# Servo gearmotor for battery vehicles: product brief

## Who needs it
Builders of battery-driven carriers and lifting gear. They turn wheels, drums and pinions from a 48 V supply and want one bolt-on unit: servo motor, reduction gearbox, holding brake and position encoder.

## Performance
- 1.5 kW from 48 V; 215 N m at 60 rpm, both ways, continuous
- 645 N m for one second when starting or reversing
- Reduction exactly 50:1, as the vehicle software expects
- Shaft load 1.5 kN across at mid-key, and 1.5 kN inward along the axis
- Hold 250 N m with power off
- Backlash below 20 arcmin

## Fits
- Host bracket: standard 120 gearbox face with pilot 110 h7 x 5 and four 9 mm holes on 130 mm; shaft 25 h7 reaching 55 mm from the face (its first 10 mm may be thicker), key 8 x 7 x 40, end thread M10
- Motor and gearbox must be replaceable separately, through the standard 130 motor face: pilot 110 x 5, four 9 mm holes on 145 mm, shaft 22 reaching 55 mm from the face (its first 10 mm may be thicker)
- Host drive: 40 A continuous, 125 A for one second; 24 V brake output; 5 V input for 2,500 encoder lines with commutation tracks; winding-temperature input
- Host cables: threaded 28 mm circular power plug, 17-pin M23 signal plug

## Limits
- Room: 520 mm long with shaft, 145 mm wide, 185 mm high with connectors
- Mass: 20 kg at most
- IP65; up to 40 °C in still air

## Business
- 2,000 a year
- Factory cost: 600 euros
- We are a drive maker with general machining, gear cutting, grinding, press work, fabrication and assembly. Regional suppliers offer castings, forgings, profiles, mouldings, sintered parts, electronics, heat treatment and finishing.

The designer's answer:

## What 215 N m at 60 rpm asks of each shaft

A reduction of 50 puts the motor at 3,000 rpm, where 1.5 kW is 1,500 / 314 = 4.78 N m. With 90% gear efficiency the output gets 4.78 x 50 x 0.9 = 215 N m. Three times the motor torque, 14.34 N m, gives 645 N m.

The drive's 40 A calls for at least 0.12 N m/A. I take about 0.128, which draws 37.4 A rated and 112 A at the peak.

## Getting from 3,000 to 60 rpm inside a 130 mm square

| Option | At the brief's limits | Result |
|---|---|---|
| Direct drive | 215 / 4.78 = 45 times the rotor volume at equal air-gap shear | too large and heavy |
| Worm, 50:1 | at about 65% efficiency: 6.6 N m, or 52 A | exceeds the drive |
| One planetary stage | with a 97 mm ring, the sun is 97 / 49 = 2 mm | impossible |
| Two planetary stages, 5 then 10 | 12-tooth output sun sees about 1,180 MPa | loses |
| Two planetary stages, 10 then 5 | 27-tooth output sun sees about 860 MPa | chosen |
| Brake on the output | must hold 250 N m | large |
| Brake on the rotor | 250 / 50 = 5 N m | chosen, 10 N m unit |
| Keyed motor joint | play hammers in reversing duty | loses |
| Clamped motor joint | no play, and comes apart | chosen |

## One ring gear for both stages

The cost aim favours one broach and one ring. Its 108 teeth of module 0.9 serve suns of 12 and 27 teeth: (1 + 108/12) x (1 + 108/27) = exactly 50. The input gears and the ring carry a profile shift of 0.47, so the output sun and planets stay unshifted.

Each output mesh carries 215 / (6 x 0.03015) = 1,190 N. Contact stress on the sun is 474 x √(1,190 / (25 x 24.3) x 67/40) = 860 MPa, which calls for case-hardened suns and planets. The ring's concave flank sees only about 460 MPa before load factors. Steel tempered before cutting bears 750 MPa, which is enough there, and the ring isn't distorted by later quenching.

Three planets share the load because the first carrier floats in two bronze bushes. Planets run on needle cages over 15 mm pins. At the peak an output pin carries 7.1 kN across a 26.3 mm window: 7,130 x 26.3 / 8 / 331 = 71 MPa.

Every wheel is thinned by 0.04 mm. The output stage then has 0.08 / 30.15 rad = 9 arcmin of play, and the input stage adds 2. Needle play of 0.02 mm adds about 3.

## Output shaft, bearings and key

Shaft and output carrier are one forging, so no joint carries the full torque between them. Two 6207 bearings sit 27 mm apart between centres. The side load puts 1,500 x 62.5 / 27 = 3.5 kN on the front one, against a rating near 25 kN. Both bear on one housing shoulder, so each takes thrust one way.

Over the keyway, torsion is 215,000 / 2,786 = 77 MPa, or 232 MPa at the peak. The key is the weak point: 17.2 kN on 3 x 32 mm of hub contact is 179 MPa rated, and 537 MPa at 645 N m.

Two spring pins back up eight M5 screws at the housing joint. Alone at the peak, each pin would carry 645 / (2 x 0.055) = 5.9 kN, against 8.8 kN in single shear.

## A motor that comes off

The standard motor shaft slides into a slit hub. An M8 screw in a collar, tightened to 43 N m, pulls with about 30 kN and grips 0.1 x 30 kN x 22 mm = 66 N m before bending losses; the peak is 14.34 N m. A plugged hole in the adapter gives access.

The hub's 6007 bearing floats by 0.4 mm. If it located the hub, it would fight the motor's front bearing once the shaft is clamped. In the motor, a retainer locates the front 6206, and a wave spring preloads the rear 6204.

## Torque and heat in the motor

Twelve tooth coils face eight poles across a 1 mm gap. The rotor is 72 mm across and its core 50 mm long, so air-gap shear is about 12 kPa. Crowned magnets in two rows 7.5 degrees apart reduce cogging. Copper loss is estimated at 60 W, still to be tested.

The frame is shrunk onto the stack by 0.2 mm for torque and heat flow. It outgrows the steel by 0.12 mm at 105 °C and still grips: at the worst sizes 0.14 - 0.12 = 0.02 mm is left. A thermistor on a coil signals 130 °C.

## Pieces and how they are made

| Pieces | Material | Process and what it asks |
|---|---|---|
| Output housing, adapter | aluminium 6061-T6 | turned and milled from square bar; no casting die |
| Output shaft | 42CrMo4 | forged, turned, milled, ground |
| Ring gear | 42CrMo4, tempered | turned, broached straight through |
| Suns, planets | 16MnCr5 | hobbed, case-hardened; the suns' shortened teeth are their splines |
| Planet pins | 100Cr6 | turned, hardened, ground |
| First carrier, input hub | 42CrMo4 | turned, broached |
| Clamp collar; bushes | C45; phosphor bronze | turned |
| Thrust washers | spring steel | stamped |
| Front shield | aluminium A356 | gravity die-cast, T6, machined |
| Frame | aluminium 6063-T6 | extruded, bored; one section throughout |
| Rear shield, cover | aluminium A380 | pressure die-cast; thin walls and draft |
| Laminations | M400-50A | stamped |
| Tooth insulators | PA6-GF30 | moulded |
| Connection board | FR4 | heavy-copper board |
| Rotor shaft | 42CrMo4 | turned, ground |
| Balance rings | stainless 303 | turned |
| Bearing retainer | S355 | laser-cut |
| Gasket, access plug | nitrile | die-cut; moulded |

Brake, encoder, bearings, magnets, winding wire, seals, connectors and fasteners are bought.

## Leads behind the brake

Three 6 mm² leads and an earth lead run past the brake. The phases plug into a socket on the connection board, which stands through the rear shield's floor. Brake and encoder have their own plugs. Loops of slack let the cover be held aside while they are connected. No wire enters the gearbox.

## Assembly and service

1. Load planets into both carriers and press their pins.
2. Fit the output carrier and bearings in the housing; add ring, grease, first carrier and adapter.
3. Insert hub, input sun and bearing, then the slack collar.
4. Build the stator into the frame; add rotor, shields, brake, encoder and cover.
5. Join the motor with four M8 screws, and only then tighten the clamp, so that the shaft can slide home first.

To replace the motor, support the load and pull the access plug. Power the brake open to turn the clamp screw under the hole, slacken it and remove the four screws.

## Check against the brief

Release waits for the buyer's answer on the hub. The model still has the keyed output joint, not the clamped or shrunk one asked about below.

| Target | Verdict |
|---|---|
| 1.5 kW, 48 V, drive current | calculated 37.4 A and 112 A; to be tested |
| 215 N m at 60 rpm, continuous at 40 °C | torque calculated; heat not shown. Gears lose 150 W, winding 60 W and brake 19 W: 229 W plus iron loss. Whether skin and bracket shed that must be worked out before release, as must tooth-root fatigue; efficiency and heating to be tested |
| 645 N m for one second | missed in repeated reversing duty: the key limits it to 430 N m, so the drive must cap repeated peaks at 2 x 37.4 = 75 A. Question to the buyer: may the host's hub be clamped or shrunk onto the 25 h7 shaft, so that friction carries the 645 N m? Its grip, and the shaft's fatigue at the keyway under 232 MPa each way, or 154 MPa at the cap, are still to be checked |
| Exactly 50:1 | met |
| Shaft loads | met by calculation: the front bearing takes 3.5 kN across together with the 1.5 kN along, under 5 kN equivalent against about 25 kN |
| Hold 250 N m | met: 10 x 50 = 500 N m before friction, which helps |
| Backlash below 20 arcmin | about 14 at nominal sizes; the tolerances of teeth and needles have yet to be shown to fit in the other 6 |
| Room | met: 470 x 130 x 164 mm against 520 x 145 x 185; the host's power plug has 185 - 155 = 30 mm above its socket, and must be chosen to fit |
| Mass | met: 18 kg against 20 |
| Host, motor, drive and cable interfaces | met: pilots 110 x 5, 9 mm holes on 130 and 145 mm, shafts 25 and 22 x 55 mm, key 8 x 7 x 40, M10; 24 V brake, 5 V encoder with 2,500 lines, thermistor; 28 mm thread, 17-pin M23 |
| Separate replacement | met |
| IP65 | open: the output relies on the bearing's own seal, which isn't made for water jets. A shaft seal ahead of it isn't in the model yet and must be added; then to be tested |
| 600 euros | not costed, which must be done for 2,000 a year before release; served by the shared ring, bar-turned housings, extruded frame and catalogue units |

The brake is for holding. Closing it on a moving load can put over 500 N m on the key, so the drive must stop the load first. In a power cut it can't, and the key takes about 10 x 50 / 0.9 = 556 N m. It then presses on the host's hub with 44.4 kN / (3 x 32 mm) = 463 MPa, above the 2 x 179 = 358 MPa of repeated peaks, so the hub's steel must be checked for it, and such stops must stay rare and have to be tested under full load.

design.py (build123d, millimetres) builds the pieces and their assembly, and ends with product, the parts list, where each made piece names the folder of its shop programs. Its other words: bodies: what moves as one, the first standing still; joins: how the copies of a body hold; joints: a tree, each at 0 in the pose drawn; flexible: thin and springy; stops: copies that meet at the end of a range; couples: gears, screws, belts and cables; springs: their two ends; cables: drawn only; order: each copy with the way it comes from, and how far; show: about six seconds of the product at work; stands: false if it is held, hung or bolted down; mounted: what a wall, door or bench holds; planet: wheels on a carrier; in_place: wound, tied or threaded where it sits; yearly: how many are made in a year; spec: the ratings, loads, sizes and flows of such a product; drives: what moves each axis; tools: tool points with their payload. Part 1 of 3:

FILE: design.py
"""Servo gearmotor: a 1.5 kW, 48 V motor of the 130 frame with brake and encoder, on a 120 mm planetary gearbox of 50:1."""
import math

from build123d import *


# Round pieces are built along z, which runs from the output toward the motor, with y upward.
# A turned outline is a list of (diameter, z); a third number is a chamfer, or a radius if it is negative.

# Stations along the axis, from the mounting face
AXIS_H = 65
RING_AT = 51
ADAPTER_AT = 116
MOTOR_AT = 184
FRAME_AT = 200
REAR_AT = 298
COVER_AT = 361

# Edges and fits
LEAD = 0.5  # lead-in chamfer
NOOK = -0.4  # radius in a turned corner
ROOT = -0.8  # radius at a loaded shoulder
SLIP = 0.02  # off a spigot
SHIELD_SLIP = 0.05  # off a shield's spigot, since shrinking pulls the frame's ends out of round
SEAT = 0.01  # on a shaft under a ball bearing, k5; off a shaft's end, h7
SEAT_TIGHT = 0.02  # off an aluminium bore round a pressed bearing, M7
TIGHT = 0.03  # on the tips of a spline, and off a keyway, P9
PRESS = 0.05  # on a planet's pin, and under the rotor's core
BUSH_TIGHT = 0.07  # on a bronze bush
END_PLAY = 0.1
PITCH = {3: 0.5, 4: 0.7, 5: 0.8, 6: 1, 8: 1.25, 10: 1.5}
TAP_DRILL = {3: 2.5, 4: 3.3, 5: 4.2, 6: 5, 8: 6.8, 10: 8.5}
CLEAR = {3: 3.4, 4: 4.5, 5: 5.5, 8: 9}
DRILL_ANGLE = 140
GASKET_T, GASKET_GAP = 1, 0.8  # under the connectors: free, and squeezed by a fifth
COVER_GASKET_T, COVER_GAP = 2, 1.6  # sheet that is 0.2 off is still squeezed by 11 to 27%
CORD, CORD_GROOVE_W, CORD_GROOVE_DEPTH = 1.5, 2, 1.15  # O-rings and their grooves
CORD_LAND = 1.5  # from a joint face to the groove
CORD_LEAD_ANGLE = 20  # a cone as long as the land leads the ring into its bore
CORD_MOUTH = 2 * CORD_LAND * math.tan(math.radians(CORD_LEAD_ANGLE))
FACE_RING_D, FACE_CORD, FACE_GROOVE_W, FACE_GROOVE_DEPTH, PILOT_GAP = 96, 2, 2.5, 1.35, 0.2  # O-ring in the end of the motor's pilot

# Bought parts: bore, outside, width
B6207 = (35, 72, 17)
B6007, B6206, B6204 = (35, 62, 14), (30, 62, 16), (20, 47, 14)
LIP_SEAL = (30, 47, 7)
SHIM, SPRING_SHIM = (35, 45, 0.5), (37, 47, 0.5)  # picked in steps of 0.1 to set the play and the preload
LOCK_WASHER = (5.1, 9.2, 1.2)
WAVE_SPRING = (39.2, 46.6, 2.2)  # at its working height; 3.9 when free
CLIP_35 = dict(groove=33, slot=1.6, t=1.5, lug=5.6, back=3.9, hole=2.5, gap=11)  # GB 894
CLIP_30 = dict(groove=28.6, slot=1.6, t=1.5, lug=5, back=3.5, hole=2, gap=4.2)  # DIN 471
CLIP_26 = dict(groove=24.9, slot=1.3, t=1.2, lug=4.5, back=3.1, hole=2, gap=4)  # DIN 471
CLIP_18 = dict(groove=17, slot=1.3, t=1.2, lug=3.9, back=2.4, hole=2, gap=3.6)  # DIN 471
CLIP_62 = dict(groove=65, slot=2.15, t=2, lug=7.3, back=5.5, hole=2.5, gap=8.1)  # DIN 472
CLIP_GAP_ANGLE = 117

# Output housing; its face is the standard one of a 120 gearbox: pilot 110 h7, four holes on 130
FLANGE, FLANGE_CORNER_D, FLANGE_FACE_D, FLANGE_T, FLANGE_BEVEL = 120, 160, 152, 15, 1
PILOT_D, PILOT_H = 110, 5
PILOT_CHAMFER, PILOT_RELIEF_W, PILOT_RELIEF_DEPTH = 1, 2, 0.4
MOUNT_PCD, MOUNT_HOLE = 130, 9
DIAGONALS = [45, 135, 225, 315]
NECK_D = 100
RIM_AT, RIM_CHAMFER = 41, 2
RING_D = 120
SPIGOT_D, SPIGOT_L, RECESS_D = 101, 5, 91
SPIGOT_ROOM = 1  # from a spigot's end to the planets' teeth, which float toward it with their carrier
FRONT_BEARING_AT = -3
BACK_BEARING_AT, HOUSING_SHOULDER_D, RECESS_AT = 24, 65, 42.5
BOLT_PCD, BOLT_L = 110, 100  # eight M5 from the adapter through the ring
BOLT_ANGLES = [a + side * 8 for a in DIAGONALS for side in (-1, 1)]  # in pairs, clear of the access hole
DOWEL_D, DOWEL_L, DOWEL_DEPTH, DOWEL_ANGLES = 5, 12, 6.5, [0, 180]  # spring pins, shut in between two drilled holes

# Gears: one ring for both stages, 10 x 5 = 50
MODULE, PRESSURE_ANGLE, BACKLASH = 0.9, 20, 0.04  # each wheel is thinned by the backlash
RING_Z, IN_SUN_Z, IN_PLANET_Z, OUT_SUN_Z, OUT_PLANET_Z = 108, 12, 48, 27, 40
SHIFT = 0.47  # plus on the input sun, minus on its planets and the ring
IN_SUN_TIP_D = 13.2  # shortened to a land of 0.43; contact ratio 1.38
RING_BORE = 95  # the ring's tips are shortened, so that they stay off the root fillets of the hobbed planets
SUN_CASE, PLANET_CASE = 0.18, 0.25  # under half of each tip's land; a planet's bore is a raceway, and needs the deeper case
IN_RATIO, OUT_RATIO = 1 + RING_Z / IN_SUN_Z, 1 + RING_Z / OUT_SUN_Z
IN_ORBIT, OUT_ORBIT = MODULE * (IN_SUN_Z + IN_PLANET_Z) / 2, MODULE * (OUT_SUN_Z + OUT_PLANET_Z) / 2
IN_FACE, OUT_FACE = 15, 25
PLANET_ANGLES = [0, 120, 240]
RING_L, RING_RECESS = ADAPTER_AT - RING_AT, SPIGOT_L + SPIGOT_ROOM
OUT_PLANET_AT, IN_PLANET_AT = RING_AT + RING_RECESS, ADAPTER_AT - RING_RECESS - IN_FACE
PIN_D, NEEDLE_D, IN_CAGE_L, OUT_CAGE_L = 15, 2, 13, 24
PLANET_BORE = PIN_D + PRESS + 2 * NEEDLE_D + 0.02  # the needles run on the pin's press size, with 0.02 of play
WASHER_BORE, WASHER_D, WASHER_T = 15.2, 26, 0.8
WASHER_SEAT_D, WASHER_SINK = 26.4, 0.3  # a recess in each face of a planet centres its washer, which grease keeps there
PLANET_PLAY = 0.15  # at each side
SIDE_ROOM = WASHER_T - WASHER_SINK + PLANET_PLAY  # beside a planet
PIN_NOSE, PIN_SINK, PIN_VENT_D = 1, 0.3, 12  # a pin is pressed down to a shoulder, and ends below the carrier's face
WAIST_D, WINDOW_LEAD = 85, 1  # a waist turned in each carrier gives the windows their lead-in
TOOTH_CHAMFER = 0.3

# Output shaft: 25 h7 with a DIN 6885 key and a DIN 332 centre hole M10
SHAFT_D, SHAFT_L, COLLAR_AT = 25, 55, -8
KEY, KEY_DEPTH, KEY_AT = (8, 7, 40), 4, -30
KEYWAY = (KEY[0] - TIGHT, *KEY[1:])
END_CONE_D, END_CONE_L, END_BORE_D, END_BORE_L = 16.3, 5, 10.5, 7.5
END_THREAD, END_THREAD_L, END_DRILL_L = 10, 22, 29
CARRIER_D, OUT_CARRIER_AT, OUT_CARRIER_END, ABUTMENT_D = 88, 43.5, 87.5, 43
OUT_WINDOW_W, OUT_WINDOW_FLOOR, WINDOW_R, SUN_ROOM_AT = 46, 8, 5, 54
OUT_PIN_L, IN_PIN_L = 42, 26
SHAFT_CLIP_AT = FRONT_BEARING_AT - SHIM[2]  # the face of the circlip that bears

# First carrier, its bushes and the suns
BUSH_BORE, BUSH_D, BUSH_L, BUSH_FLANGE_D, BUSH_FLANGE_T = 32, 36, 4.5, 42, 1
FLOAT = 0.16  # play of the carrier's journals, so that the planets share the load; pressing the bushes takes 0.06 of it
CARRIER_PLAY = 0.25  # at each end
ADAPTER_FLOOR = 1.5
IN_CARRIER_AT = OUT_CARRIER_END + BUSH_FLANGE_T + CARRIER_PLAY
IN_CARRIER_L = ADAPTER_AT + ADAPTER_FLOOR - BUSH_FLANGE_T - CARRIER_PLAY - IN_CARRIER_AT
JOURNAL_L, IN_CARRIER_BORE, IN_WINDOW_W, IN_WINDOW_FLOOR = 6, 26, 52, 6
IN_WINDOW_AT = IN_PLANET_AT - SIDE_ROOM - IN_CARRIER_AT
SPLINE_D, SPLINE_BORE, SPLINE_L = 24.6, 22.6, 11.5  # the output sun's own teeth, shortened
IN_SPLINE_D, IN_SPLINE_BORE, IN_SPLINE_L = 12, 10.2, 15  # the input sun's likewise; sealant in the roots keeps the grease from the clamp
OUT_SUN_L, IN_SUN_L = 27, 17.5
IN_SUN_TURN = 180 / IN_SUN_Z

# Input hub and clamp
HUB_AT, HUB_NOSE_D, HUB_FLANGE_D, HUB_FLANGE_T, HUB_CLAMP_D, HUB_L = 112.5, 22, 41, 2, 26, 53.5
HUB_BORE_AT, HUB_SLIT_W, HUB_SLIT_L = 15.5, 2.5, 22.5
INPUT_BEARING_AT = 126
HUB_FLOAT = 0.4  # the bearing floats in the adapter, so that the motor's front bearing alone locates the clamped shaft
CLAMP_D, CLAMP_W, CLAMP_SLIT_W, CLAMP_HOLE, CLAMP_SCREW_L = 60, 18, 1.5, 8.4, 30
CLAMP_SEAT, CLAMP_SEAT_W = 15.5, 14  # 180 mm2 of the ring are left beside the screw's head: 230 MPa at 43 N m on the key
CLAMP_FLAT = 27.5  # opposite the slit; balances seat, slit and screw
CLAMP_PIN_D, CLAMP_PIN_L = 2, 16  # flush with the flat; its tip runs in the hub's slit, and keeps both slits in line

# Adapter; its back takes the standard face of a 130 motor: pilot 110, four M8 on 145
ADAPTER_L = MOTOR_AT - ADAPTER_AT
ADAPTER, ADAPTER_ROUND_D, ADAPTER_CONE_AT, ADAPTER_CONE_END = 122, 121, 25, 42
ACCESS_X, ACCESS_AT, ACCESS_D = 18.5, 154, 16
PLUG_D, PLUG_T = 20, 1
PLUG_L, PLUG_WALL, PLUG_SQUEEZE = 8, 1.3, 0.3
BEAD_D, BEAD_GROOVE_D, BEAD_AT, BEAD_W = 16.8, 17, 4, 2  # the plug's bead slopes both ways, and snaps into a groove
ADAPTER_WALL_AT, ADAPTER_RELIEF_D, POCKET_D, POCKET_AT = 7, 55, 92, 29
BOLT_SEAT, BOLT_SINK_D = 25.5, 9
MOTOR_PCD, MOTOR_THREAD_L = 145, 16

# Motor housings
MOTOR, MOTOR_CORNER_R, MOTOR_FLANGE_T = 130, 14, 12
FLUTE_AT, FLUTE_R, FLUTE_EDGE_R = 41, 15, 4
TIE_PCD, TIE_SINK_D = 135, 9.5
TIE_ANGLES = [a + side * 15 for a in DIAGONALS for side in (-1, 1)]
REAR_PCD, REAR_TIE_ANGLES, COVER_SCREW_ANGLES = 133, TIE_ANGLES[0::2], TIE_ANGLES[1::2]
TIE_SINK, TIE_THREAD_L, BRAKE_THREAD_L, M4_SINK_D, LUG_T = 5.5, 12, 10, 7.6, 10
FRONT_L, FRAME_L, REAR_L, COVER_L = FRAME_AT - MOTOR_AT, REAR_AT - FRAME_AT, COVER_AT - COVER_GAP - REAR_AT, 52
FRONT_SPIGOT_D, REAR_SPIGOT_D, SHIELD_SPIGOT_L, FRAME_CORE_D = 120, 122.4, 5.5, 118.5
FRAME_RIB_D, FRAME_RIB_W, FRAME_RIB_AT, FRAME_RIB_ANGLES = 109.2, 8, 6, [90, 210, 330]  # the stator stops on three ribs
STACK_PIN_R, STACK_PIN_D, STACK_PIN_L, STACK_PIN_HOLE = 57.8, 3, 40, 4  # a pin in the top rib clocks it
STOCK, POURED_STOCK = 0.6, 1.1  # on the machined faces of a pressure and of a gravity die casting
DRAFT, PIN_DRAFT, ROOM_DRAFT, FLANGE_DRAFT, RIB_DRAFT = 0.7, 0.6, 1, 2, 3
RIB_T, CAST_R, SHELL_WALL, LOBE_R, LOBE_CORE_D = 3, 1.5, 3.8, 7.5, 6.5
FRONT_WEB, FRONT_POCKET_D, FRONT_HUB_D, SEAL_BOSS_D, PILOT_INSIDE_D = (-1.5, 4), 112, 71, 54, 89
SEAL_SEAT, SEAL_SHOULDER_D, MOTOR_BEARING_AT, BEARING_RELIEF_D = 2.3, 43, 6, 55
RETAINER_D, RETAINER_BORE, RETAINER_T, RETAINER_PCD, RETAINER_THREAD_L, BOSS_D = 96, 54, 4, 84, 9.5, 10
RETAINER_NIP = 0.15  # hub and bosses stop this short: drawn down onto them, the retainer springs on the outer ring
SUNK_HEAD = 2.24  # ISO 10642, times the thread
REAR_FLOOR, REAR_POCKET_D, REAR_HUB_D, REAR_HUB_AT, REAR_SHAFT_HOLE = 3, 116, 55, -2, 38
REAR_RIB_ANGLES, REAR_RIB_H, BRAKE_FACE_AT, BRAKE_FACE_D = [30, 90, 150, 210, 270, 330], 11, 19, 114
EARTH_R, SOCKET_ROOM, SOCKET_ROOM_DRAFT = 51.5, 0.8, 8  # the stator's socket stands through a window in the floor
STUB_D, STUB_H, STUB_PLAY, STUB_STRETCH = 8, 3, 0.2, 0.2  # four stubs on the cover keep its gasket, enter the rear shield and bottom there
COVER_EDGE_R = 2.5
COVER_WALL, COVER_CROWN_D, COVER_CROWN_H = 3.5, 70, 2

# Connectors, on pads of the cover: x, station, base, base thickness
PAD_H = 2
PAD_THREAD_L, PAD_RIB_W, PAD_RIB_AT = 6, 7.5, 57  # ribs under the screws keep their holes blind
POWER_X, POWER_AT, POWER_BASE, POWER_BASE_T = 14, 380, 37, 3
POWER_D, POWER_H, POWER_BORE = 28.6, 22, 25
POWER_PITCH, POWER_TURNS, POWER_THREAD_AT = 1.4, 7, 9  # thread 1-1/8 inch x 18, drawn as rings
POWER_SCREWS, POWER_HOLE, POWER_PIN_R, CUP_L = 27, 24, 7.5, 5
FEEDBACK_X, FEEDBACK_AT, FEEDBACK_BASE, FEEDBACK_BASE_T = -23, 376, 25, 4
ELBOW_D, ELBOW_H, ELBOW_REACH, NOSE_D, NOSE_BORE, NOSE_L = 23, 19.5, 36, 20.5, 17, 12  # M23
ELBOW_FOOT_D = 21.6
INSERT_FLAT, FEEDBACK_PIN_D, FEEDBACK_PIN_R = 6.8, 1, (5.2, 2.7)
FEEDBACK_SCREWS, FEEDBACK_HOLE, SWIVEL_D, SWIVEL_H = 19.8, 13, 17, 7.5
FEEDBACK_WAY, GROMMET_WALL, GROMMET_L, GROMMET_SQUEEZE = 10, 1, 12, 0.2  # the grommet reaches past the wall and the ribs
PADS = [(POWER_X, POWER_AT - COVER_AT, POWER_BASE, POWER_SCREWS, POWER_HOLE), (FEEDBACK_X, FEEDBACK_AT - COVER_AT, FEEDBACK_BASE, FEEDBACK_SCREWS, FEEDBACK_WAY)]
RATING_PLATE, RATING_PLATE_AT, CAUTION_LABEL, CAUTION_LABEL_AT, LABEL_T = (32, 59), 252, (30, 41), 304, 0.1
HEAT_LABEL, HEAT_LABEL_AT = (12, 19), 212

# Stator: 12 teeth, 21 turns of 1.3 wire on each, four coils in parallel in a phase, star
STATOR_D, STATOR_BORE, STACK_AT, SHEETS, SHEET_T = 122, 74, 224, 100, 0.5
STACK_L = SHEETS * SHEET_T
SHRINK = 0.2  # on the stack, 0.14 at the worst sizes; the frame, put on at 160 C, outgrows it by 0.12 when it runs at 105 C
TEETH, TOOTH_W, TOOTH_TIP_AT, YOKE_AT, SLOT_MOUTH, WELD_GROOVE_R = 12, 10, 39, 54, 3.4, 1.2
TOOTH_ANGLES = [k * 360 / TEETH for k in range(TEETH)]
SLOT_SLOPE = math.tan(math.pi / TEETH)
BOBBIN_SKIRT, BOBBIN_CHEEK_H, BOBBIN_TOP, BOBBIN_WALL, BOBBIN_GAP, BOBBIN_DRAFT = 24.8, 11, 1.5, 1.6, 0.05, 0.5
# Insulators and coils leave the winding needle, 2.6 wide, a lane as wide as the slot's mouth; the room beside it takes 23 turns
COIL_GAP = SLOT_MOUTH / 2 / math.cos(math.pi / TEETH)
WIRE_D, COIL_LEAD_AT, HOLE_PLAY = 1.3, (44, 6), 0.3
BOARD_D, BOARD_BORE, BOARD_T = 118, 76, 2
BOARD_AT = STACK_AT + STACK_L + BOBBIN_CHEEK_H
THERMISTOR_D, THERMISTOR_R, THERMISTOR_LEG_D, THERMISTOR_LEGS, THERMISTOR_ANGLE = 3, 44, 0.5, 2, 60  # on the head of a coil

# Plugs under the cover: length, width, height of the socket, depth of its mouth, height of the plug's grip
STATOR_PLUG, STATOR_PLUG_R, STATOR_PLUG_ANGLE = (23, 9, 22, 10, 32), 51.2, 60
PHASE_PIN_D, PHASE_PIN_R, PHASE_PIN_PITCH, SENSOR_PIN_D, SENSOR_PIN_R = 3, 49.8, 7, 0.8, 54.5
BRAKE_PLUG, BRAKE_PLUG_R, BRAKE_PLUG_ANGLE = (9, 6, 6, 5, 6), 33, 55
SOCKET_WALL, SOCKET_GRIP = 1, 0.04  # a plug's nose is so much larger than its socket's mouth

# Rotor: eight poles of two magnets each, air gap 1
POLES, ROTOR_D, BAND_T, MAGNET_W, MAGNET_T, MAGNET_GLUE = 8, 72, 0.5, 19.5, 7, 0.05
# Crowned magnets in two rows, half a cogging period apart, keep the cogging to 1% of the rated torque and the ripple under 3%
MAGNET_CROWN_R, MAGNET_L, SKEW = 27, STACK_L / 2, 180 / math.lcm(TEETH, POLES)
POLE_ANGLES = [k * 360 / POLES for k in range(POLES)]
MAGNET_AT, CORE_D, CORE_BORE = ROTOR_D / 2 - BAND_T - MAGNET_T, 63, 36
BALANCE_D, BALANCE_T = 70, 4
CORE_KEY_W, CORE_KEY_DEPTH, CORE_TAB_H, CORE_TAB_PLAY = 6, 2, 1.6, 0.06  # a tab in each lamination drives the shaft; it stands half the skew off a pole, and the rear half of the stack is turned over
MOTOR_SHAFT_D, MOTOR_SHAFT_L, MOTOR_KEY, MOTOR_KEY_DEPTH, MOTOR_KEY_AT = 22, 55, (6, 6, 40), 3.5, -31
MOTOR_END_THREAD, MOTOR_END_THREAD_L = 6, 18
ROTOR_COLLAR_D, ROTOR_NECK_D, BRAKE_SEAT_D, TAIL_D = 39, 26, 18, 14
TAPER_D, TAPER_L, TAPER, TAPER_AT, TAPER_THREAD_L = 9, 12, 0.1, 358, 10  # the encoder's 1:10 taper

# Brake and encoder
BRAKE_AT = REAR_AT + BRAKE_FACE_AT
BRAKE_D, BRAKE_L, BRAKE_BORE, BRAKE_PCD, BRAKE_ANGLES = 92, 37, 34, 80, REAR_RIB_ANGLES[0::2]
BRAKE_FLANGE_T, DISC_D, DISC_T, PLATE_T, BRAKE_GAP, SLEEVE_D = 3, 68, 5, 5, 0.2, 8
BRAKE_HUB_D, BRAKE_HUB_L, BRAKE_HUB_AT, BRAKE_KEY = 30, 16, -1, (6, 6, 14)
BRAKE_COIL, SPRING_R, SPRING_D, SPRING_WIRE, SPRING_POCKET = (42, 64, 19), 38.5, 8, 1.4, 18
SPRING_ANGLES = [k * 60 for k in range(6)]
BRAKE_PLATE_AT = BRAKE_FLANGE_T + DISC_T
BRAKE_BODY_AT = BRAKE_PLATE_AT + PLATE_T + BRAKE_GAP
ENCODER_AT = BRAKE_AT + BRAKE_L
ENCODER_D, ENCODER_FROM, ENCODER_TO, ENCODER_HUB_D, ENCODER_SEAT = 48, 5, 38, 15, 24
TETHER_PCD, TETHER_T, TETHER_W = 60, 0.5, 10
ENCODER_PLUG, ENCODER_PLUG_AT = (18, 8, 4, 3, 5), 28
LOOP_R, LOOP_AT = 15, 387  # the leads' slack under the cover


def tip_d(teeth, shift=0):
    return MODULE * (teeth + 2 + 2 * shift)


# Turned outlines, each from the output end to the motor end
HOUSING_OUTSIDE = [
    (PILOT_D - SLIP, -PILOT_H, PILOT_CHAMFER), (PILOT_D - SLIP, 0), (FLANGE_FACE_D, 0), (FLANGE_CORNER_D, FLANGE_BEVEL),
    (FLANGE_CORNER_D, FLANGE_T, LEAD), (NECK_D, FLANGE_T, -2), (NECK_D, RIM_AT, -2), (RING_D, RIM_AT, RIM_CHAMFER),
    (RING_D, RING_AT, 0.3), (SPIGOT_D - SLIP, RING_AT, NOOK), (SPIGOT_D - SLIP, RING_AT + SPIGOT_L, LEAD)]
HOUSING_BORE = B6207[1] - SEAT_TIGHT
HOUSING_INSIDE = [
    (HOUSING_BORE, -PILOT_H, LEAD), (HOUSING_BORE, FRONT_BEARING_AT + B6207[2], NOOK), (HOUSING_SHOULDER_D, FRONT_BEARING_AT + B6207[2]),
    (HOUSING_SHOULDER_D, BACK_BEARING_AT), (HOUSING_BORE, BACK_BEARING_AT, NOOK), (HOUSING_BORE, RECESS_AT, LEAD),
    (RECESS_D, RECESS_AT, -2), (RECESS_D, RING_AT + SPIGOT_L, LEAD)]
OUTPUT_OUTSIDE = [
    (SHAFT_D - SEAT, -SHAFT_L, 0.8), (SHAFT_D - SEAT, COLLAR_AT, ROOT), (B6207[0] + SEAT, COLLAR_AT, LEAD),
    (B6207[0] + SEAT, BACK_BEARING_AT + B6207[2], ROOT), (ABUTMENT_D, BACK_BEARING_AT + B6207[2]), (ABUTMENT_D, OUT_CARRIER_AT, ROOT),
    (CARRIER_D, OUT_CARRIER_AT, 1.5), (CARRIER_D, OUT_CARRIER_END, LEAD)]
OUTPUT_CENTRE = [(END_CONE_D, -SHAFT_L), (END_BORE_D, END_CONE_L - SHAFT_L), (END_BORE_D, END_BORE_L - SHAFT_L)]
OUTPUT_INSIDE = [(0, SUN_ROOM_AT), (BUSH_D, SUN_ROOM_AT, NOOK), (BUSH_D, OUT_CARRIER_END, LEAD)]
RING_OUTSIDE = [(RING_D, 0, 0.3), (RING_D, RING_L, 0.3)]
RING_INSIDE = [
    (SPIGOT_D + CORD_MOUTH, 0), (SPIGOT_D, CORD_LAND), (SPIGOT_D, RING_RECESS, NOOK), (RING_BORE, RING_RECESS, TOOTH_CHAMFER),
    (RING_BORE, RING_L - RING_RECESS, TOOTH_CHAMFER), (SPIGOT_D, RING_L - RING_RECESS, NOOK), (SPIGOT_D, RING_L - CORD_LAND), (SPIGOT_D + CORD_MOUTH, RING_L)]
IN_CARRIER_OUTSIDE = [
    (BUSH_BORE - FLOAT, -JOURNAL_L, LEAD), (BUSH_BORE - FLOAT, 0, NOOK), (CARRIER_D, 0, LEAD), (CARRIER_D, IN_CARRIER_L, LEAD),
    (BUSH_BORE - FLOAT, IN_CARRIER_L, NOOK), (BUSH_BORE - FLOAT, IN_CARRIER_L + JOURNAL_L, LEAD)]
IN_CARRIER_INSIDE = [
    (SPLINE_BORE, -JOURNAL_L, 0.3), (SPLINE_BORE, IN_WINDOW_AT), (IN_CARRIER_BORE, IN_WINDOW_AT, NOOK), (IN_CARRIER_BORE, IN_CARRIER_L + JOURNAL_L, LEAD)]
BUSH_OUTSIDE = [(BUSH_FLANGE_D, -BUSH_FLANGE_T), (BUSH_FLANGE_D, 0), (BUSH_D + BUSH_TIGHT, 0, NOOK), (BUSH_D + BUSH_TIGHT, BUSH_L, LEAD)]
BUSH_INSIDE = [(BUSH_BORE, -BUSH_FLANGE_T, LEAD), (BUSH_BORE, BUSH_L)]
OUT_SUN_OUTSIDE = [
    (tip_d(OUT_SUN_Z), -OUT_SUN_L, TOOTH_CHAMFER), (tip_d(OUT_SUN_Z), 0), (SPLINE_D + TIGHT, 0, -0.2), (SPLINE_D + TIGHT, SPLINE_L, LEAD)]
IN_SUN_OUTSIDE = [
    (IN_SUN_TIP_D, -IN_SUN_L, TOOTH_CHAMFER), (IN_SUN_TIP_D, 0), (IN_SPLINE_D + TIGHT, 0, -0.2), (IN_SPLINE_D + TIGHT, IN_SPLINE_L, LEAD)]
HUB_BEARING_AT, HUB_CLAMP_AT = INPUT_BEARING_AT - HUB_AT, ACCESS_AT - CLAMP_W / 2 - HUB_AT
HUB_OUTSIDE = [
    (HUB_NOSE_D, 0, LEAD), (HUB_NOSE_D, HUB_BEARING_AT - HUB_FLANGE_T, ROOT), (HUB_FLANGE_D, HUB_BEARING_AT - HUB_FLANGE_T, 0.3),
    (HUB_FLANGE_D, HUB_BEARING_AT), (B6007[0] + SEAT, HUB_BEARING_AT, NOOK), (B6007[0] + SEAT, HUB_CLAMP_AT, LEAD),
    (HUB_CLAMP_D - SEAT, HUB_CLAMP_AT, NOOK), (HUB_CLAMP_D - SEAT, HUB_L, 0.3)]
HUB_INSIDE = [(IN_SPLINE_BORE, 0, LEAD), (IN_SPLINE_BORE, HUB_BORE_AT), (MOTOR_SHAFT_D, HUB_BORE_AT, NOOK), (MOTOR_SHAFT_D, HUB_L, LEAD)]
CLAMP_OUTSIDE = [(CLAMP_D, -CLAMP_W / 2, LEAD), (CLAMP_D, CLAMP_W / 2, LEAD)]
CLAMP_INSIDE = [(HUB_CLAMP_D, -CLAMP_W / 2, LEAD), (HUB_CLAMP_D, CLAMP_W / 2, LEAD)]
ADAPTER_BEARING_AT, ADAPTER_PILOT_AT = INPUT_BEARING_AT - ADAPTER_AT, ADAPTER_L - PILOT_H - PILOT_GAP
ADAPTER_OUTSIDE = [
    (SPIGOT_D - SLIP, -SPIGOT_L, LEAD), (SPIGOT_D - SLIP, 0, NOOK), (ADAPTER_ROUND_D, 0, LEAD), (ADAPTER_ROUND_D, ADAPTER_CONE_AT),
    (FLANGE_CORNER_D, ADAPTER_CONE_END), (FLANGE_CORNER_D, ADAPTER_L, 0.3)]
ADAPTER_INSIDE = [
    (RECESS_D, -SPIGOT_L, LEAD), (RECESS_D, ADAPTER_FLOOR, NOOK), (BUSH_D, ADAPTER_FLOOR, LEAD), (BUSH_D, ADAPTER_WALL_AT),
    (ADAPTER_RELIEF_D, ADAPTER_WALL_AT, NOOK), (ADAPTER_RELIEF_D, ADAPTER_BEARING_AT), (B6007[1], ADAPTER_BEARING_AT, NOOK), (B6007[1], POCKET_AT, 1),
    (POCKET_D, POCKET_AT, ROOT), (POCKET_D, ADAPTER_PILOT_AT, 0.3), (PILOT_D, ADAPTER_PILOT_AT, NOOK), (PILOT_D, ADAPTER_L, LEAD)]
FRONT_HUB_END = MOTOR_BEARING_AT + B6206[2] - RETAINER_NIP
FRONT_INSIDE = [
    (LIP_SEAL[1], -PILOT_H, LEAD), (LIP_SEAL[1], SEAL_SEAT, NOOK), (SEAL_SHOULDER_D, SEAL_SEAT), (SEAL_SHOULDER_D, MOTOR_BEARING_AT - 1),
    (BEARING_RELIEF_D, MOTOR_BEARING_AT - 1, NOOK), (BEARING_RELIEF_D, MOTOR_BEARING_AT), (B6206[1], MOTOR_BEARING_AT, NOOK), (B6206[1], FRONT_HUB_END, LEAD)]
FRONT_PILOT = [(PILOT_D - SLIP, -PILOT_H, LEAD), (PILOT_D - SLIP, 0, NOOK)]
FRONT_SPIGOT = [(FRONT_SPIGOT_D - SHIELD_SLIP, FRONT_L, NOOK), (FRONT_SPIGOT_D - SHIELD_SLIP, FRONT_L + SHIELD_SPIGOT_L, LEAD)]
FRAME_STACK_AT = STACK_AT - FRAME_AT
FRAME_INSIDE = [
    (FRONT_SPIGOT_D + CORD_MOUTH, 0), (FRONT_SPIGOT_D, CORD_LAND), (FRONT_SPIGOT_D, FRAME_RIB_AT), (FRAME_RIB_D - 1, FRAME_RIB_AT), (FRAME_RIB_D - 1, FRAME_STACK_AT),
    (STATOR_D, FRAME_STACK_AT, -0.2), (STATOR_D, FRAME_STACK_AT + STACK_L + 2),
    (REAR_SPIGOT_D, FRAME_STACK_AT + STACK_L + 4), (REAR_SPIGOT_D, FRAME_L - CORD_LAND), (REAR_SPIGOT_D + CORD_MOUTH, FRAME_L)]
WAVE_SEAT = REAR_HUB_AT + B6204[2] + WAVE_SPRING[2] + SPRING_SHIM[2]
REAR_SPIGOT = [(REAR_SPIGOT_D - SHIELD_SLIP, -SHIELD_SPIGOT_L, LEAD), (REAR_SPIGOT_D - SHIELD_SLIP, 0, NOOK)]
REAR_INSIDE = [(B6204[1], REAR_HUB_AT, LEAD), (B6204[1], WAVE_SEAT, -0.2), (REAR_SHAFT_HOLE, WAVE_SEAT), (REAR_SHAFT_HOLE, BRAKE_FACE_AT)]
CORE_FROM = STACK_AT - BALANCE_T - MOTOR_AT
CORE_TO = CORE_FROM + STACK_L + 2 * BALANCE_T + 1
CORE_KEYWAY, CORE_KEYWAY_AT = (CORE_KEY_W, CORE_KEY_W, CORE_TO - CORE_FROM + 3), (CORE_FROM + CORE_TO + 5) / 2  # runs out toward the tail
TAIL_BEARING_AT, BRAKE_SEAT_AT = REAR_AT + REAR_HUB_AT - MOTOR_AT, BRAKE_AT + BRAKE_HUB_AT - MOTOR_AT
TAPER_FROM = TAPER_AT - MOTOR_AT
ROTOR_OUTSIDE = [
    (MOTOR_SHAFT_D - SEAT, -MOTOR_SHAFT_L, 1), (MOTOR_SHAFT_D - SEAT, -PILOT_H - 3, ROOT), (B6206[0] - 2, -PILOT_H - 3), (B6206[0] + SEAT, -PILOT_H),
    (B6206[0] + SEAT, MOTOR_BEARING_AT + B6206[2], ROOT), (ROTOR_COLLAR_D, MOTOR_BEARING_AT + B6206[2], 0.3), (ROTOR_COLLAR_D, CORE_FROM),
    (CORE_BORE + PRESS, CORE_FROM, NOOK), (CORE_BORE + PRESS, CORE_TO, 1), (ROTOR_NECK_D, CORE_TO, ROOT), (ROTOR_NECK_D, TAIL_BEARING_AT, 0.3),
    (B6204[0] + SEAT, TAIL_BEARING_AT, ROOT), (B6204[0] + SEAT, BRAKE_SEAT_AT, 0.3), (BRAKE_SEAT_D - SEAT, BRAKE_SEAT_AT, NOOK),
    (BRAKE_SEAT_D - SEAT, BRAKE_SEAT_AT + BRAKE_HUB_L + 4, LEAD), (TAIL_D, BRAKE_SEAT_AT + BRAKE_HUB_L + 4, ROOT), (TAIL_D, TAPER_FROM, LEAD),
    (TAPER_D, TAPER_FROM, NOOK), (TAPER_D - TAPER * TAPER_L, TAPER_FROM + TAPER_L)]
BALANCE_OUTSIDE = [(BALANCE_D, 0, LEAD), (BALANCE_D, BALANCE_T, LEAD)]
BALANCE_INSIDE = [(CORE_BORE, 0, LEAD), (CORE_BORE, BALANCE_T, LEAD)]

# Grooves: diameter at the root, z of the side toward the output, width
PILOT_RELIEF = (PILOT_D - 2 * PILOT_RELIEF_DEPTH, -PILOT_RELIEF_W, PILOT_RELIEF_W)
HOUSING_GROOVE = (SPIGOT_D - 2 * CORD_GROOVE_DEPTH, RING_AT + CORD_LAND, CORD_GROOVE_W)
ADAPTER_GROOVE = (SPIGOT_D - 2 * CORD_GROOVE_DEPTH, -CORD_LAND - CORD_GROOVE_W, CORD_GROOVE_W)
FRONT_GROOVE = (FRONT_SPIGOT_D - 2 * CORD_GROOVE_DEPTH, FRONT_L + CORD_LAND, CORD_GROOVE_W)
REAR_GROOVE = (REAR_SPIGOT_D - 2 * CORD_GROOVE_DEPTH, -CORD_LAND - CORD_GROOVE_W, CORD_GROOVE_W)
OUTPUT_GROOVE = (CLIP_35["groove"], SHAFT_CLIP_AT - CLIP_35["slot"], CLIP_35["slot"])
HUB_GROOVE = (CLIP_35["groove"], HUB_BEARING_AT + B6007[2], CLIP_35["slot"])
CLAMP_GROOVE = (CLIP_26["groove"], HUB_CLAMP_AT + CLAMP_W + END_PLAY, CLIP_26["slot"])
ADAPTER_CLIP_GROOVE = (CLIP_62["groove"], ADAPTER_BEARING_AT + B6007[2] + HUB_FLOAT, CLIP_62["slot"])
FRONT_CLIP_GROOVE = (CLIP_30["groove"], MOTOR_BEARING_AT - CLIP_30["slot"], CLIP_30["slot"])
ROTOR_GROOVE = (CLIP_18["groove"], BRAKE_SEAT_AT + BRAKE_HUB_L, CLIP_18["slot"])

UPRIGHT = (Align.CENTER, Align.CENTER, Align.MIN)
HANGING = (Align.CENTER, Align.CENTER, Align.MAX)
FLIP = Rot(180, 0, 0)


def tan(degrees):
    return math.tan(math.radians(degrees))


def polar(radius, angle):
    return radius * math.cos(math.radians(angle)), radius * math.sin(math.radians(angle))


def bolt_circle(diameter, angles, z=0, flip=False):
    """Places on a circle; flipped, they face the output."""
    return [Location((*polar(diameter / 2, a), z), (180 * flip, 0, 0)) for a in angles]


def on_circle(radius, angle, z):
    """A place whose x runs along the circle, and whose y points to the axis."""
    return Location((*polar(radius, angle), z), (0, 0, angle + 90))


def square_of(spacing):
    return [(x * spacing / 2, y * spacing / 2) for x in (-1, 1) for y in (-1, 1)]


def top_plane(x, y, z):
    """A plane on top of a housing, its normal upward."""
    return Plane((x, y, z), x_dir=(1, 0, 0), z_dir=(0, 1, 0))


def side_plane(angle, out, z):
    """A plane that faces outward at that angle, its x along the axis."""
    return Plane((*polar(out, angle), z), x_dir=(0, 0, 1), z_dir=(*polar(1, angle), 0))


def half_section(outside, inside=None):
    """The section of a turned piece; without an inside it is solid."""
    points = outside + (inside or [(0, outside[0][1]), (0, outside[-1][1])])[::-1]
    with BuildSketch(Plane.XZ) as section:
        Polygon(*[(d / 2, z) for d, z, *_ in points], align=None)
        for d, z, edge in (p for p in points if len(p) == 3):
            corner = section.vertices().sort_by_distance((d / 2, z, 0))[0]
            chamfer(corner, edge) if edge > 0 else fillet(corner, -edge)
    return section.sketch


def ring_section(d0, d1, z0, z1):
    return half_section([(max(d0, d1), z0), (max(d0, d1), z1)], [(min(d0, d1), z0), (min(d0, d1), z1)])


def groove_section(groove, deeper=3):
    d, z, width = groove
    return ring_section(d, d + deeper, z, z + width)


def blind_hole(d, depth, drill, drill_depth):
    """A tapped hole that ends in its drill's point, down from z = 0."""
    steps = [(drill, -drill_depth), (drill, -depth), (d, -depth), (d, 0)]
    with BuildPart() as hole:
        revolve(half_section(steps, [(0, -drill_depth - drill / 2 / tan(DRILL_ANGLE / 2)), (0, 0)]), Axis.Z)
    return hole.part


def drilled_for(thread, depth):
    return depth + 3 * PITCH[thread]


def tapped_hole(thread, depth):
    return blind_hole(thread, depth, TAP_DRILL[thread], drilled_for(thread, depth))


def dowel_hole():
    return turned([(DOWEL_D, -DOWEL_DEPTH), (DOWEL_D, 0)], [(0, -DOWEL_DEPTH - DOWEL_D / 2 / tan(DRILL_ANGLE / 2)), (0, 0)])


def half_tooth(teeth, shift, thinner, radius):
    """Half the angle that an involute tooth takes up at that radius, in degrees."""
    pressure, pitch_r = math.radians(PRESSURE_ANGLE), MODULE * teeth / 2
    local = math.acos(min(1, pitch_r * math.cos(pressure) / radius))
    thickness = MODULE * (math.pi / 2 + 2 * shift * math.tan(pressure)) - thinner
    return math.degrees(thickness / 2 / pitch_r + math.tan(pressure) - pressure - math.tan(local) + local)


def toothed(teeth, shift, thinner, low, high, foot=0):
    """Involute teeth from radius low to high, one of them on +x; foot is the height of the root fillet."""
    shares = (0, 0.15, 0.35, 0.7, 1) if teeth < 30 else (0, 0.45, 1)  # a flank is one arc, or two on a pinion
    flank = [(r := low + foot + (high - low - foot) * share, half_tooth(teeth, shift, thinner, r)) for share in shares]
    step = 360 / teeth
    root = min(flank[0][1] + math.degrees(0.8 * foot / low), 0.46 * step)
    with BuildSketch() as outline:
        with BuildLine():
            for side in (-1, 1):
                for k in range(0, len(flank) - 1, 2):
                    ThreePointArc(*[polar(r, side * h) for r, h in flank[k:k + 3]])
                if foot:
                    SagittaArc(polar(low, side * root), polar(flank[0][0], side * flank[0][1]), side * 0.2 * foot)
            ThreePointArc(*[polar(high, side * flank[-1][1]) for side in (-1, 0, 1)])
            ThreePointArc(polar(low, root), polar(low, step / 2), polar(low, step - root))
            tooth = edges()
        add(Face(Wire([edge.rotate(Axis.Z, k * step) for k in range(teeth) for edge in tooth])))
    return outline.sketch


def gear_outline(teeth, shift=0):
    """Hobbed teeth, drawn a little past the tips that the blank gives."""
    return toothed(teeth, shift, BACKLASH, MODULE * (teeth / 2 + shift - 1.25), tip_d(teeth, shift) / 2 + 0.05, 0.3 * MODULE)


RING_TEETH = (RING_Z, -SHIFT, -BACKLASH, RING_BORE / 2 - 0.1, MODULE * (RING_Z / 2 - SHIFT + 1.25))
SPLINE_TEETH = (OUT_SUN_Z, 0, BACKLASH - SLIP, SPLINE_BORE / 2 - 0.1, SPLINE_D / 2)
IN_SPLINE_TEETH = (IN_SUN_Z, SHIFT, BACKLASH - SLIP, IN_SPLINE_BORE / 2 - 0.02, IN_SPLINE_D / 2)


def fluted(inset=0):
    """The motor's section: a square whose corners are fluted to let the mounting screws in."""
    half, flute = MOTOR / 2 - inset, FLUTE_AT - inset
    with BuildSketch() as section:
        Rectangle(2 * half, 2 * flute)
        Rectangle(2 * flute, 2 * half)
        fillet([v for v in section.vertices() if max(abs(v.X), abs(v.Y)) < flute + 1], FLUTE_R + inset)
        fillet([v for v in section.vertices() if max(abs(v.X), abs(v.Y)) > half - 1], FLUTE_EDGE_R - inset)
    return section.sketch


# ---------------------------------------------------------------- gearbox

def make_output_housing():
    with BuildPart() as housing:
        revolve(half_section(HOUSING_OUTSIDE, HOUSING_INSIDE), Axis.Z)
        with BuildSketch():
            Circle(FLANGE_CORNER_D)
            Rectangle(FLANGE, FLANGE, mode=Mode.SUBTRACT)
        extrude(amount=FLANGE_T, mode=Mode.SUBTRACT)
        for groove in (PILOT_RELIEF, HOUSING_GROOVE):
            revolve(groove_section(groove), Axis.Z, mode=Mode.SUBTRACT)
        with Locations(*bolt_circle(MOUNT_PCD, DIAGONALS, FLANGE_T)):
            Hole(MOUNT_HOLE / 2, FLANGE_T + 1)
        with Locations(*bolt_circle(BOLT_PCD, BOLT_ANGLES, RING_AT)):
            Hole(5 / 2, RING_AT - RIM_AT)  # M5
        with Locations(*bolt_circle(BOLT_PCD, DOWEL_ANGLES, RING_AT)):
            add(dowel_hole(), mode=Mode.SUBTRACT)
    return housing.part


def window(angle, floor, z, face, width):
    """The room in a carrier into which a planet slides from the side."""
    with BuildSketch(side_plane(angle, floor, z + face / 2)) as opening:
        RectangleRounded(face + 2 * SIDE_ROOM, width, WINDOW_R)
    return opening.sketch


def waist(z, face):
    """The flanks of a carrier's waist, as (diameter, z); they chamfer the cheeks of the windows."""
    first, last, flank = z - SIDE_ROOM - WINDOW_LEAD, z + face + SIDE_ROOM + WINDOW_LEAD, (CARRIER_D - WAIST_D) / 2
    return [(CARRIER_D, first), (WAIST_D, first + flank, -1), (WAIST_D, last - flank, -1), (CARRIER_D, last)]


def waist_section(z, face):
    flanks = waist(z, face)
    return half_section([(CARRIER_D + 2, flanks[0][1]), (CARRIER_D + 2, flanks[-1][1])], flanks)


def pin_hole(length, through):
    """The stepped hole of a planet's pin, down from z = 0."""
    seat = -length - PIN_SINK
    return turned([(PIN_VENT_D, -through), (PIN_VENT_D, seat), (PIN_D, seat), (PIN_D, -0.3), (PIN_D + 0.6, 0)])


def keyway(key, floor, z):
    with BuildSketch(side_plane(0, floor, z)) as slot:
        SlotOverall(key[2], key[0])
    return slot.sketch


def make_output_shaft():
    with BuildPart() as shaft:
        revolve(half_section(OUTPUT_OUTSIDE, OUTPUT_CENTRE + [(0, END_BORE_L - SHAFT_L)] + OUTPUT_INSIDE), Axis.Z)
        revolve(groove_section(OUTPUT_GROOVE), Axis.Z, mode=Mode.SUBTRACT)
        with Locations(Location((0, 0, -SHAFT_L), (180, 0, 0))):
            add(blind_hole(END_THREAD, END_THREAD_L, TAP_DRILL[END_THREAD], END_DRILL_L), mode=Mode.SUBTRACT)
        extrude(keyway(KEYWAY, SHAFT_D / 2 - KEY_DEPTH, KEY_AT), KEY[1], mode=Mode.SUBTRACT)
        revolve(waist_section(OUT_PLANET_AT, OUT_FACE), Axis.Z, mode=Mode.SUBTRACT)
        for angle in PLANET_ANGLES:
            extrude(window(angle, OUT_WINDOW_FLOOR, OUT_PLANET_AT, OUT_FACE, OUT_WINDOW_W), CARRIER_D / 2, mode=Mode.SUBTRACT)
        with Locations(*bolt_circle(2 * OUT_ORBIT, PLANET_ANGLES, OUT_CARRIER_END)):
            add(pin_hole(OUT_PIN_L, OUT_CARRIER_END - OUT_CARRIER_AT), mode=Mode.SUBTRACT)
    return shaft.part


def make_ring_gear():
    # Tempered to 30 HRC before it is cut and never quenched after, so that it stays round; its flanks bear 750 MPa and see 490
    with BuildPart() as ring:
        revolve(half_section(RING_OUTSIDE, RING_INSIDE), Axis.Z)
        extrude(toothed(*RING_TEETH), RING_L, dir=(0, 0, 1), mode=Mode.SUBTRACT)
        with Locations(*bolt_circle(BOLT_PCD, BOLT_ANGLES, RING_L)):
            Hole(CLEAR[5] / 2, RING_L)
        with Locations(*bolt_circle(BOLT_PCD, DOWEL_ANGLES, RING_L), *bolt_circle(BOLT_PCD, DOWEL_ANGLES, flip=True)):
            add(dowel_hole(), mode=Mode.SUBTRACT)
    return ring.part


def planet_outlines(teeth, shift, face):
    front = [(WASHER_SEAT_D, 0), (WASHER_SEAT_D, WASHER_SINK, -0.2), (PLANET_BORE, WASHER_SINK, TOOTH_CHAMFER)]
    back = [(d, face - z, *edge) for d, z, *edge in front[::-1]]
    return [(tip_d(teeth, shift), z, TOOTH_CHAMFER) for z in (0, face)], front + back

def gear(outside, inside, teeth, shift=0):
    with BuildPart() as wheel:
        revolve(half_section(outside, inside), Axis.Z)
        extrude(gear_outline(teeth, shift), RING_L, dir=(0, 0, 1), both=True, mode=Mode.INTERSECT)
    return wheel.part


def make_output_planet():
    return gear(*planet_outlines(OUT_PLANET_Z, 0, OUT_FACE), OUT_PLANET_Z)


def make_input_planet():
    return gear(*planet_outlines(IN_PLANET_Z, -SHIFT, IN_FACE), IN_PLANET_Z, -SHIFT)


def make_output_sun():
    return gear(OUT_SUN_OUTSIDE, None, OUT_SUN_Z)


def make_input_sun():
    return gear(IN_SUN_OUTSIDE, None, IN_SUN_Z, SHIFT)


def make_first_carrier():
    with BuildPart() as carrier:
        revolve(half_section(IN_CARRIER_OUTSIDE, IN_CARRIER_INSIDE), Axis.Z)
        revolve(waist_section(IN_PLANET_AT - IN_CARRIER_AT, IN_FACE), Axis.Z, mode=Mode.SUBTRACT)
        for angle in PLANET_ANGLES:
            extrude(window(angle, IN_WINDOW_FLOOR, IN_PLANET_AT - IN_CARRIER_AT, IN_FACE, IN_WINDOW_W), CARRIER_D / 2, mode=Mode.SUBTRACT)
        spline = Rot(0, 0, 180 / OUT_SUN_Z) * toothed(*SPLINE_TEETH)
        extrude(spline, IN_CARRIER_L, dir=(0, 0, 1), both=True, mode=Mode.SUBTRACT)
        with Locations(*bolt_circle(2 * IN_ORBIT, PLANET_ANGLES, IN_CARRIER_L)):
            add(pin_hole(IN_PIN_L, IN_CARRIER_L), mode=Mode.SUBTRACT)
    return carrier.part


def pin_outline(length):
    return [(PIN_D + PRESS, 0, PIN_NOSE), (PIN_D + PRESS, length, LEAD)]


def turned(outside, inside=None):
    with BuildPart() as piece:
        revolve(half_section(outside, inside), Axis.Z)
    return piece.part


def make_output_pin():
    return turned(pin_outline(OUT_PIN_L))


def make_input_pin():
    return turned(pin_outline(IN_PIN_L))


def make_carrier_bush():
    return turned(BUSH_OUTSIDE, BUSH_INSIDE)


def flat_ring(bore, outside, thickness):
    with BuildPart() as ring:
        with BuildSketch():
            Circle(outside / 2)
            Circle(bore / 2, mode=Mode.SUBTRACT)
        extrude(amount=thickness)
    return ring.part


def make_thrust_washer():
    return flat_ring(WASHER_BORE, WASHER_D, WASHER_T)


def make_input_hub():
    with BuildPart() as hub:
        revolve(half_section(HUB_OUTSIDE, HUB_INSIDE), Axis.Z)
        for groove in (HUB_GROOVE, CLAMP_GROOVE):
            revolve(groove_section(groove), Axis.Z, mode=Mode.SUBTRACT)
        with Locations((0, 0, HUB_L)):
            Box(HUB_FLANGE_D, HUB_SLIT_W, HUB_SLIT_L, align=HANGING, mode=Mode.SUBTRACT)
        extrude(Rot(0, 0, IN_SUN_TURN) * toothed(*IN_SPLINE_TEETH), HUB_BORE_AT, dir=(0, 0, 1), mode=Mode.SUBTRACT)
    return hub.part


def make_clamp_collar():
    with BuildPart() as collar:
        revolve(half_section(CLAMP_OUTSIDE, CLAMP_INSIDE), Axis.Z)
        with BuildSketch():
            Rectangle(CLAMP_D, CLAMP_SLIT_W, align=(Align.MIN, Align.CENTER))
            with Locations((-CLAMP_FLAT, 0)):
                Rectangle(CLAMP_W, CLAMP_D, align=(Align.MAX, Align.CENTER))
        extrude(amount=CLAMP_W, both=True, mode=Mode.SUBTRACT)
        with BuildSketch(top_plane(ACCESS_X + CLAMP_D / 2, CLAMP_SEAT, 0)):
            SlotCenterToCenter(CLAMP_D, CLAMP_SEAT_W)  # seat for the screw's head, between two cheeks
        extrude(amount=CLAMP_D, mode=Mode.SUBTRACT)
        with Locations(side_plane(180, CLAMP_FLAT, 0)):
            Hole(CLAMP_PIN_D / 2, CLAMP_PIN_L)
        with Locations(top_plane(ACCESS_X, CLAMP_SEAT, 0)):
            Cylinder(CLAMP_HOLE / 2, CLAMP_SEAT, align=HANGING, mode=Mode.SUBTRACT)
            Hole(8 / 2, CLAMP_D)  # M8 beyond the slit
    return collar.part


def make_adapter():
    with BuildPart() as adapter:
        revolve(half_section(ADAPTER_OUTSIDE, ADAPTER_INSIDE), Axis.Z)
        Box(ADAPTER, ADAPTER, 4 * ADAPTER_L, mode=Mode.INTERSECT)
        revolve(groove_section(ADAPTER_GROOVE), Axis.Z, mode=Mode.SUBTRACT)
        revolve(groove_section(ADAPTER_CLIP_GROOVE, -4), Axis.Z, mode=Mode.SUBTRACT)
        with Locations(*bolt_circle(BOLT_PCD, BOLT_ANGLES, ADAPTER_L)):
            CounterBoreHole(CLEAR[5] / 2, BOLT_SINK_D / 2, ADAPTER_L - BOLT_SEAT, ADAPTER_L)
        with Locations(*bolt_circle(MOTOR_PCD, DIAGONALS, ADAPTER_L)):
            add(tapped_hole(8, MOTOR_THREAD_L), mode=Mode.SUBTRACT)
        with Locations(*bolt_circle(BOLT_PCD, DOWEL_ANGLES, flip=True)):
            add(dowel_hole(), mode=Mode.SUBTRACT)
        with Locations(top_plane(ACCESS_X, ADAPTER / 2, ACCESS_AT - ADAPTER_AT)):
            CounterSinkHole(ACCESS_D / 2, ACCESS_D / 2 + LEAD, ADAPTER / 4, 90)
            with Locations((0, 0, -BEAD_AT)):
                Cylinder(BEAD_GROOVE_D / 2, BEAD_W, align=HANGING, mode=Mode.SUBTRACT)
    return adapter.part


PLUG_OUTSIDE = [
    (ACCESS_D - 1, -PLUG_L), (BEAD_D, -BEAD_AT - BEAD_W / 2), (BEAD_D, -BEAD_AT - BEAD_W / 4),
    (ACCESS_D + PLUG_SQUEEZE, -BEAD_AT), (ACCESS_D + PLUG_SQUEEZE, 0), (PLUG_D, 0), (PLUG_D, PLUG_T, -0.5)]
PLUG_INSIDE = [(ACCESS_D - 2 * PLUG_WALL, -PLUG_L), (ACCESS_D - 2 * PLUG_WALL - 0.1, PLUG_T - PLUG_WALL, -0.5), (0, PLUG_T - PLUG_WALL), (0, PLUG_T)]


def make_access_plug():
    return turned(PLUG_OUTSIDE, PLUG_INSIDE)


# ---------------------------------------------------------------- motor housings

def front_hub(extra=0):
    """The bearing's hub with the retainer's four bosses."""
    with BuildSketch() as hub:
        Circle(FRONT_HUB_D / 2 + extra)
        for angle in DIAGONALS[:2]:
            SlotCenterToCenter(RETAINER_PCD, BOSS_D + 2 * extra, rotation=angle)
        fillet([v for v in hub.vertices() if math.hypot(v.X, v.Y) < FRONT_HUB_D / 2 + 1 and min(abs(v.X), abs(v.Y)) > 1], 2 * CAST_R + 1 - extra)
    return hub.sketch


def rib_pockets():
    """The rooms between the eight ribs and four bosses of the front shield."""
    with BuildPart() as pockets:
        with BuildSketch(Plane.XY.offset(FRONT_L)) as rooms:
            Circle(FRONT_POCKET_D / 2 - 0.3)
            add(front_hub(0.5), mode=Mode.SUBTRACT)
            with PolarLocations(0, 8):
                Rectangle(FRONT_POCKET_D, RIB_T, align=(Align.MIN, Align.CENTER), mode=Mode.SUBTRACT)
            on_ribs = [v for v in rooms.vertices() if min(abs(v.X), abs(v.Y), abs(abs(v.X) - abs(v.Y)) / math.sqrt(2)) < RIB_T / 2 + 0.1]
            fillet(on_ribs, 2 * CAST_R)
        extrude(amount=FRONT_WEB[1] - FRONT_L, taper=RIB_DRAFT)
        fillet(pockets.edges().group_by(Axis.Z)[0], CAST_R)
    return pockets.part


def front_shield_casting():
    """As it leaves the gravity die, which parts on the flange's face."""
    stock = POURED_STOCK
    low, top, hub_top = -PILOT_H - stock, FRONT_L + SHIELD_SPIGOT_L + stock, FRONT_HUB_END + stock
    with BuildPart() as casting:
        with BuildSketch(Plane.XY.offset(-stock)):
            RectangleRounded(MOTOR, MOTOR, MOTOR_CORNER_R)
        extrude(amount=MOTOR_FLANGE_T + stock, taper=FLANGE_DRAFT)
        extrude(Pos(0, 0, MOTOR_FLANGE_T) * fluted((MOTOR_FLANGE_T + stock) * tan(FLANGE_DRAFT)), FRONT_L - MOTOR_FLANGE_T + stock, taper=FLANGE_DRAFT)
        revolve(half_section([(PILOT_D + 2 * stock, low), (PILOT_D + 2.5 * stock, -stock), (FRONT_SPIGOT_D + 2.5 * stock, FRONT_L), (FRONT_SPIGOT_D + 2 * stock, top)]), Axis.Z)
        revolve(half_section([(PILOT_INSIDE_D + 1, low), (PILOT_INSIDE_D, FRONT_WEB[0], -CAST_R)], [(SEAL_BOSS_D - 1, low), (SEAL_BOSS_D, FRONT_WEB[0], -CAST_R)]), Axis.Z, mode=Mode.SUBTRACT)
        revolve(half_section([(FRONT_POCKET_D, FRONT_L), (FRONT_POCKET_D + 0.6, top)]), Axis.Z, mode=Mode.SUBTRACT)
        add(rib_pockets(), mode=Mode.SUBTRACT)
        extrude(Pos(0, 0, FRONT_L) * front_hub(0.3), hub_top - FRONT_L, taper=RIB_DRAFT)
        cored = [(LIP_SEAL[1] - 2 * stock, low), (LIP_SEAL[1] - 2.7 * stock, SEAL_SEAT - stock, -CAST_R), (SEAL_SHOULDER_D - 2.6 * stock, SEAL_SEAT - stock),
                 (SEAL_SHOULDER_D - 2 * stock, MOTOR_BEARING_AT + stock), (B6206[1] - 3 * stock, MOTOR_BEARING_AT + stock, -CAST_R), (B6206[1] - 2 * stock, hub_top)]
        revolve(half_section(cored), Axis.Z, mode=Mode.SUBTRACT)
    return casting.part


def make_front_shield():
    """The standard face of a 130 motor: pilot 110 h7, four holes of 9 on 145."""
    # The casting is heat-treated to T6 before it is turned
    spigot_end = FRONT_L + SHIELD_SPIGOT_L
    with BuildPart() as shield:
        add(front_shield_casting())
        finished = FRONT_PILOT + [(2 * MOTOR, 0), (2 * MOTOR, FRONT_L)] + FRONT_SPIGOT + [(RETAINER_D, spigot_end), (RETAINER_D, FRONT_HUB_END)]
        revolve(half_section(finished, FRONT_INSIDE), Axis.Z, mode=Mode.INTERSECT)
        revolve(groove_section(FRONT_GROOVE), Axis.Z, mode=Mode.SUBTRACT)
        with Locations(*bolt_circle(MOTOR_PCD, DIAGONALS, flip=True)):
            Hole(CLEAR[8] / 2, FRONT_L)
        with Locations(*bolt_circle(TIE_PCD, TIE_ANGLES, flip=True)):
            CounterBoreHole(CLEAR[5] / 2, TIE_SINK_D / 2, TIE_SINK, FRONT_L)
        revolve(ring_section(FACE_RING_D - FACE_GROOVE_W, FACE_RING_D + FACE_GROOVE_W, -PILOT_H, FACE_GROOVE_DEPTH - PILOT_H), Axis.Z, mode=Mode.SUBTRACT)
        with Locations(*bolt_circle(RETAINER_PCD, DIAGONALS, FRONT_HUB_END)):
            add(tapped_hole(4, RETAINER_THREAD_L), mode=Mode.SUBTRACT)
    return shield.part


def frame_core():
    """The hollow of the extruded profile, with three ribs."""
    with BuildSketch() as core:
        Circle(FRAME_CORE_D / 2)
        with PolarLocations(FRAME_RIB_D / 2, len(FRAME_RIB_ANGLES), FRAME_RIB_ANGLES[0]):
            Rectangle(FRAME_RIB_W, FRAME_RIB_W, align=(Align.MIN, Align.CENTER), mode=Mode.SUBTRACT)
        fillet(core.vertices(), CAST_R)
    return core.sketch
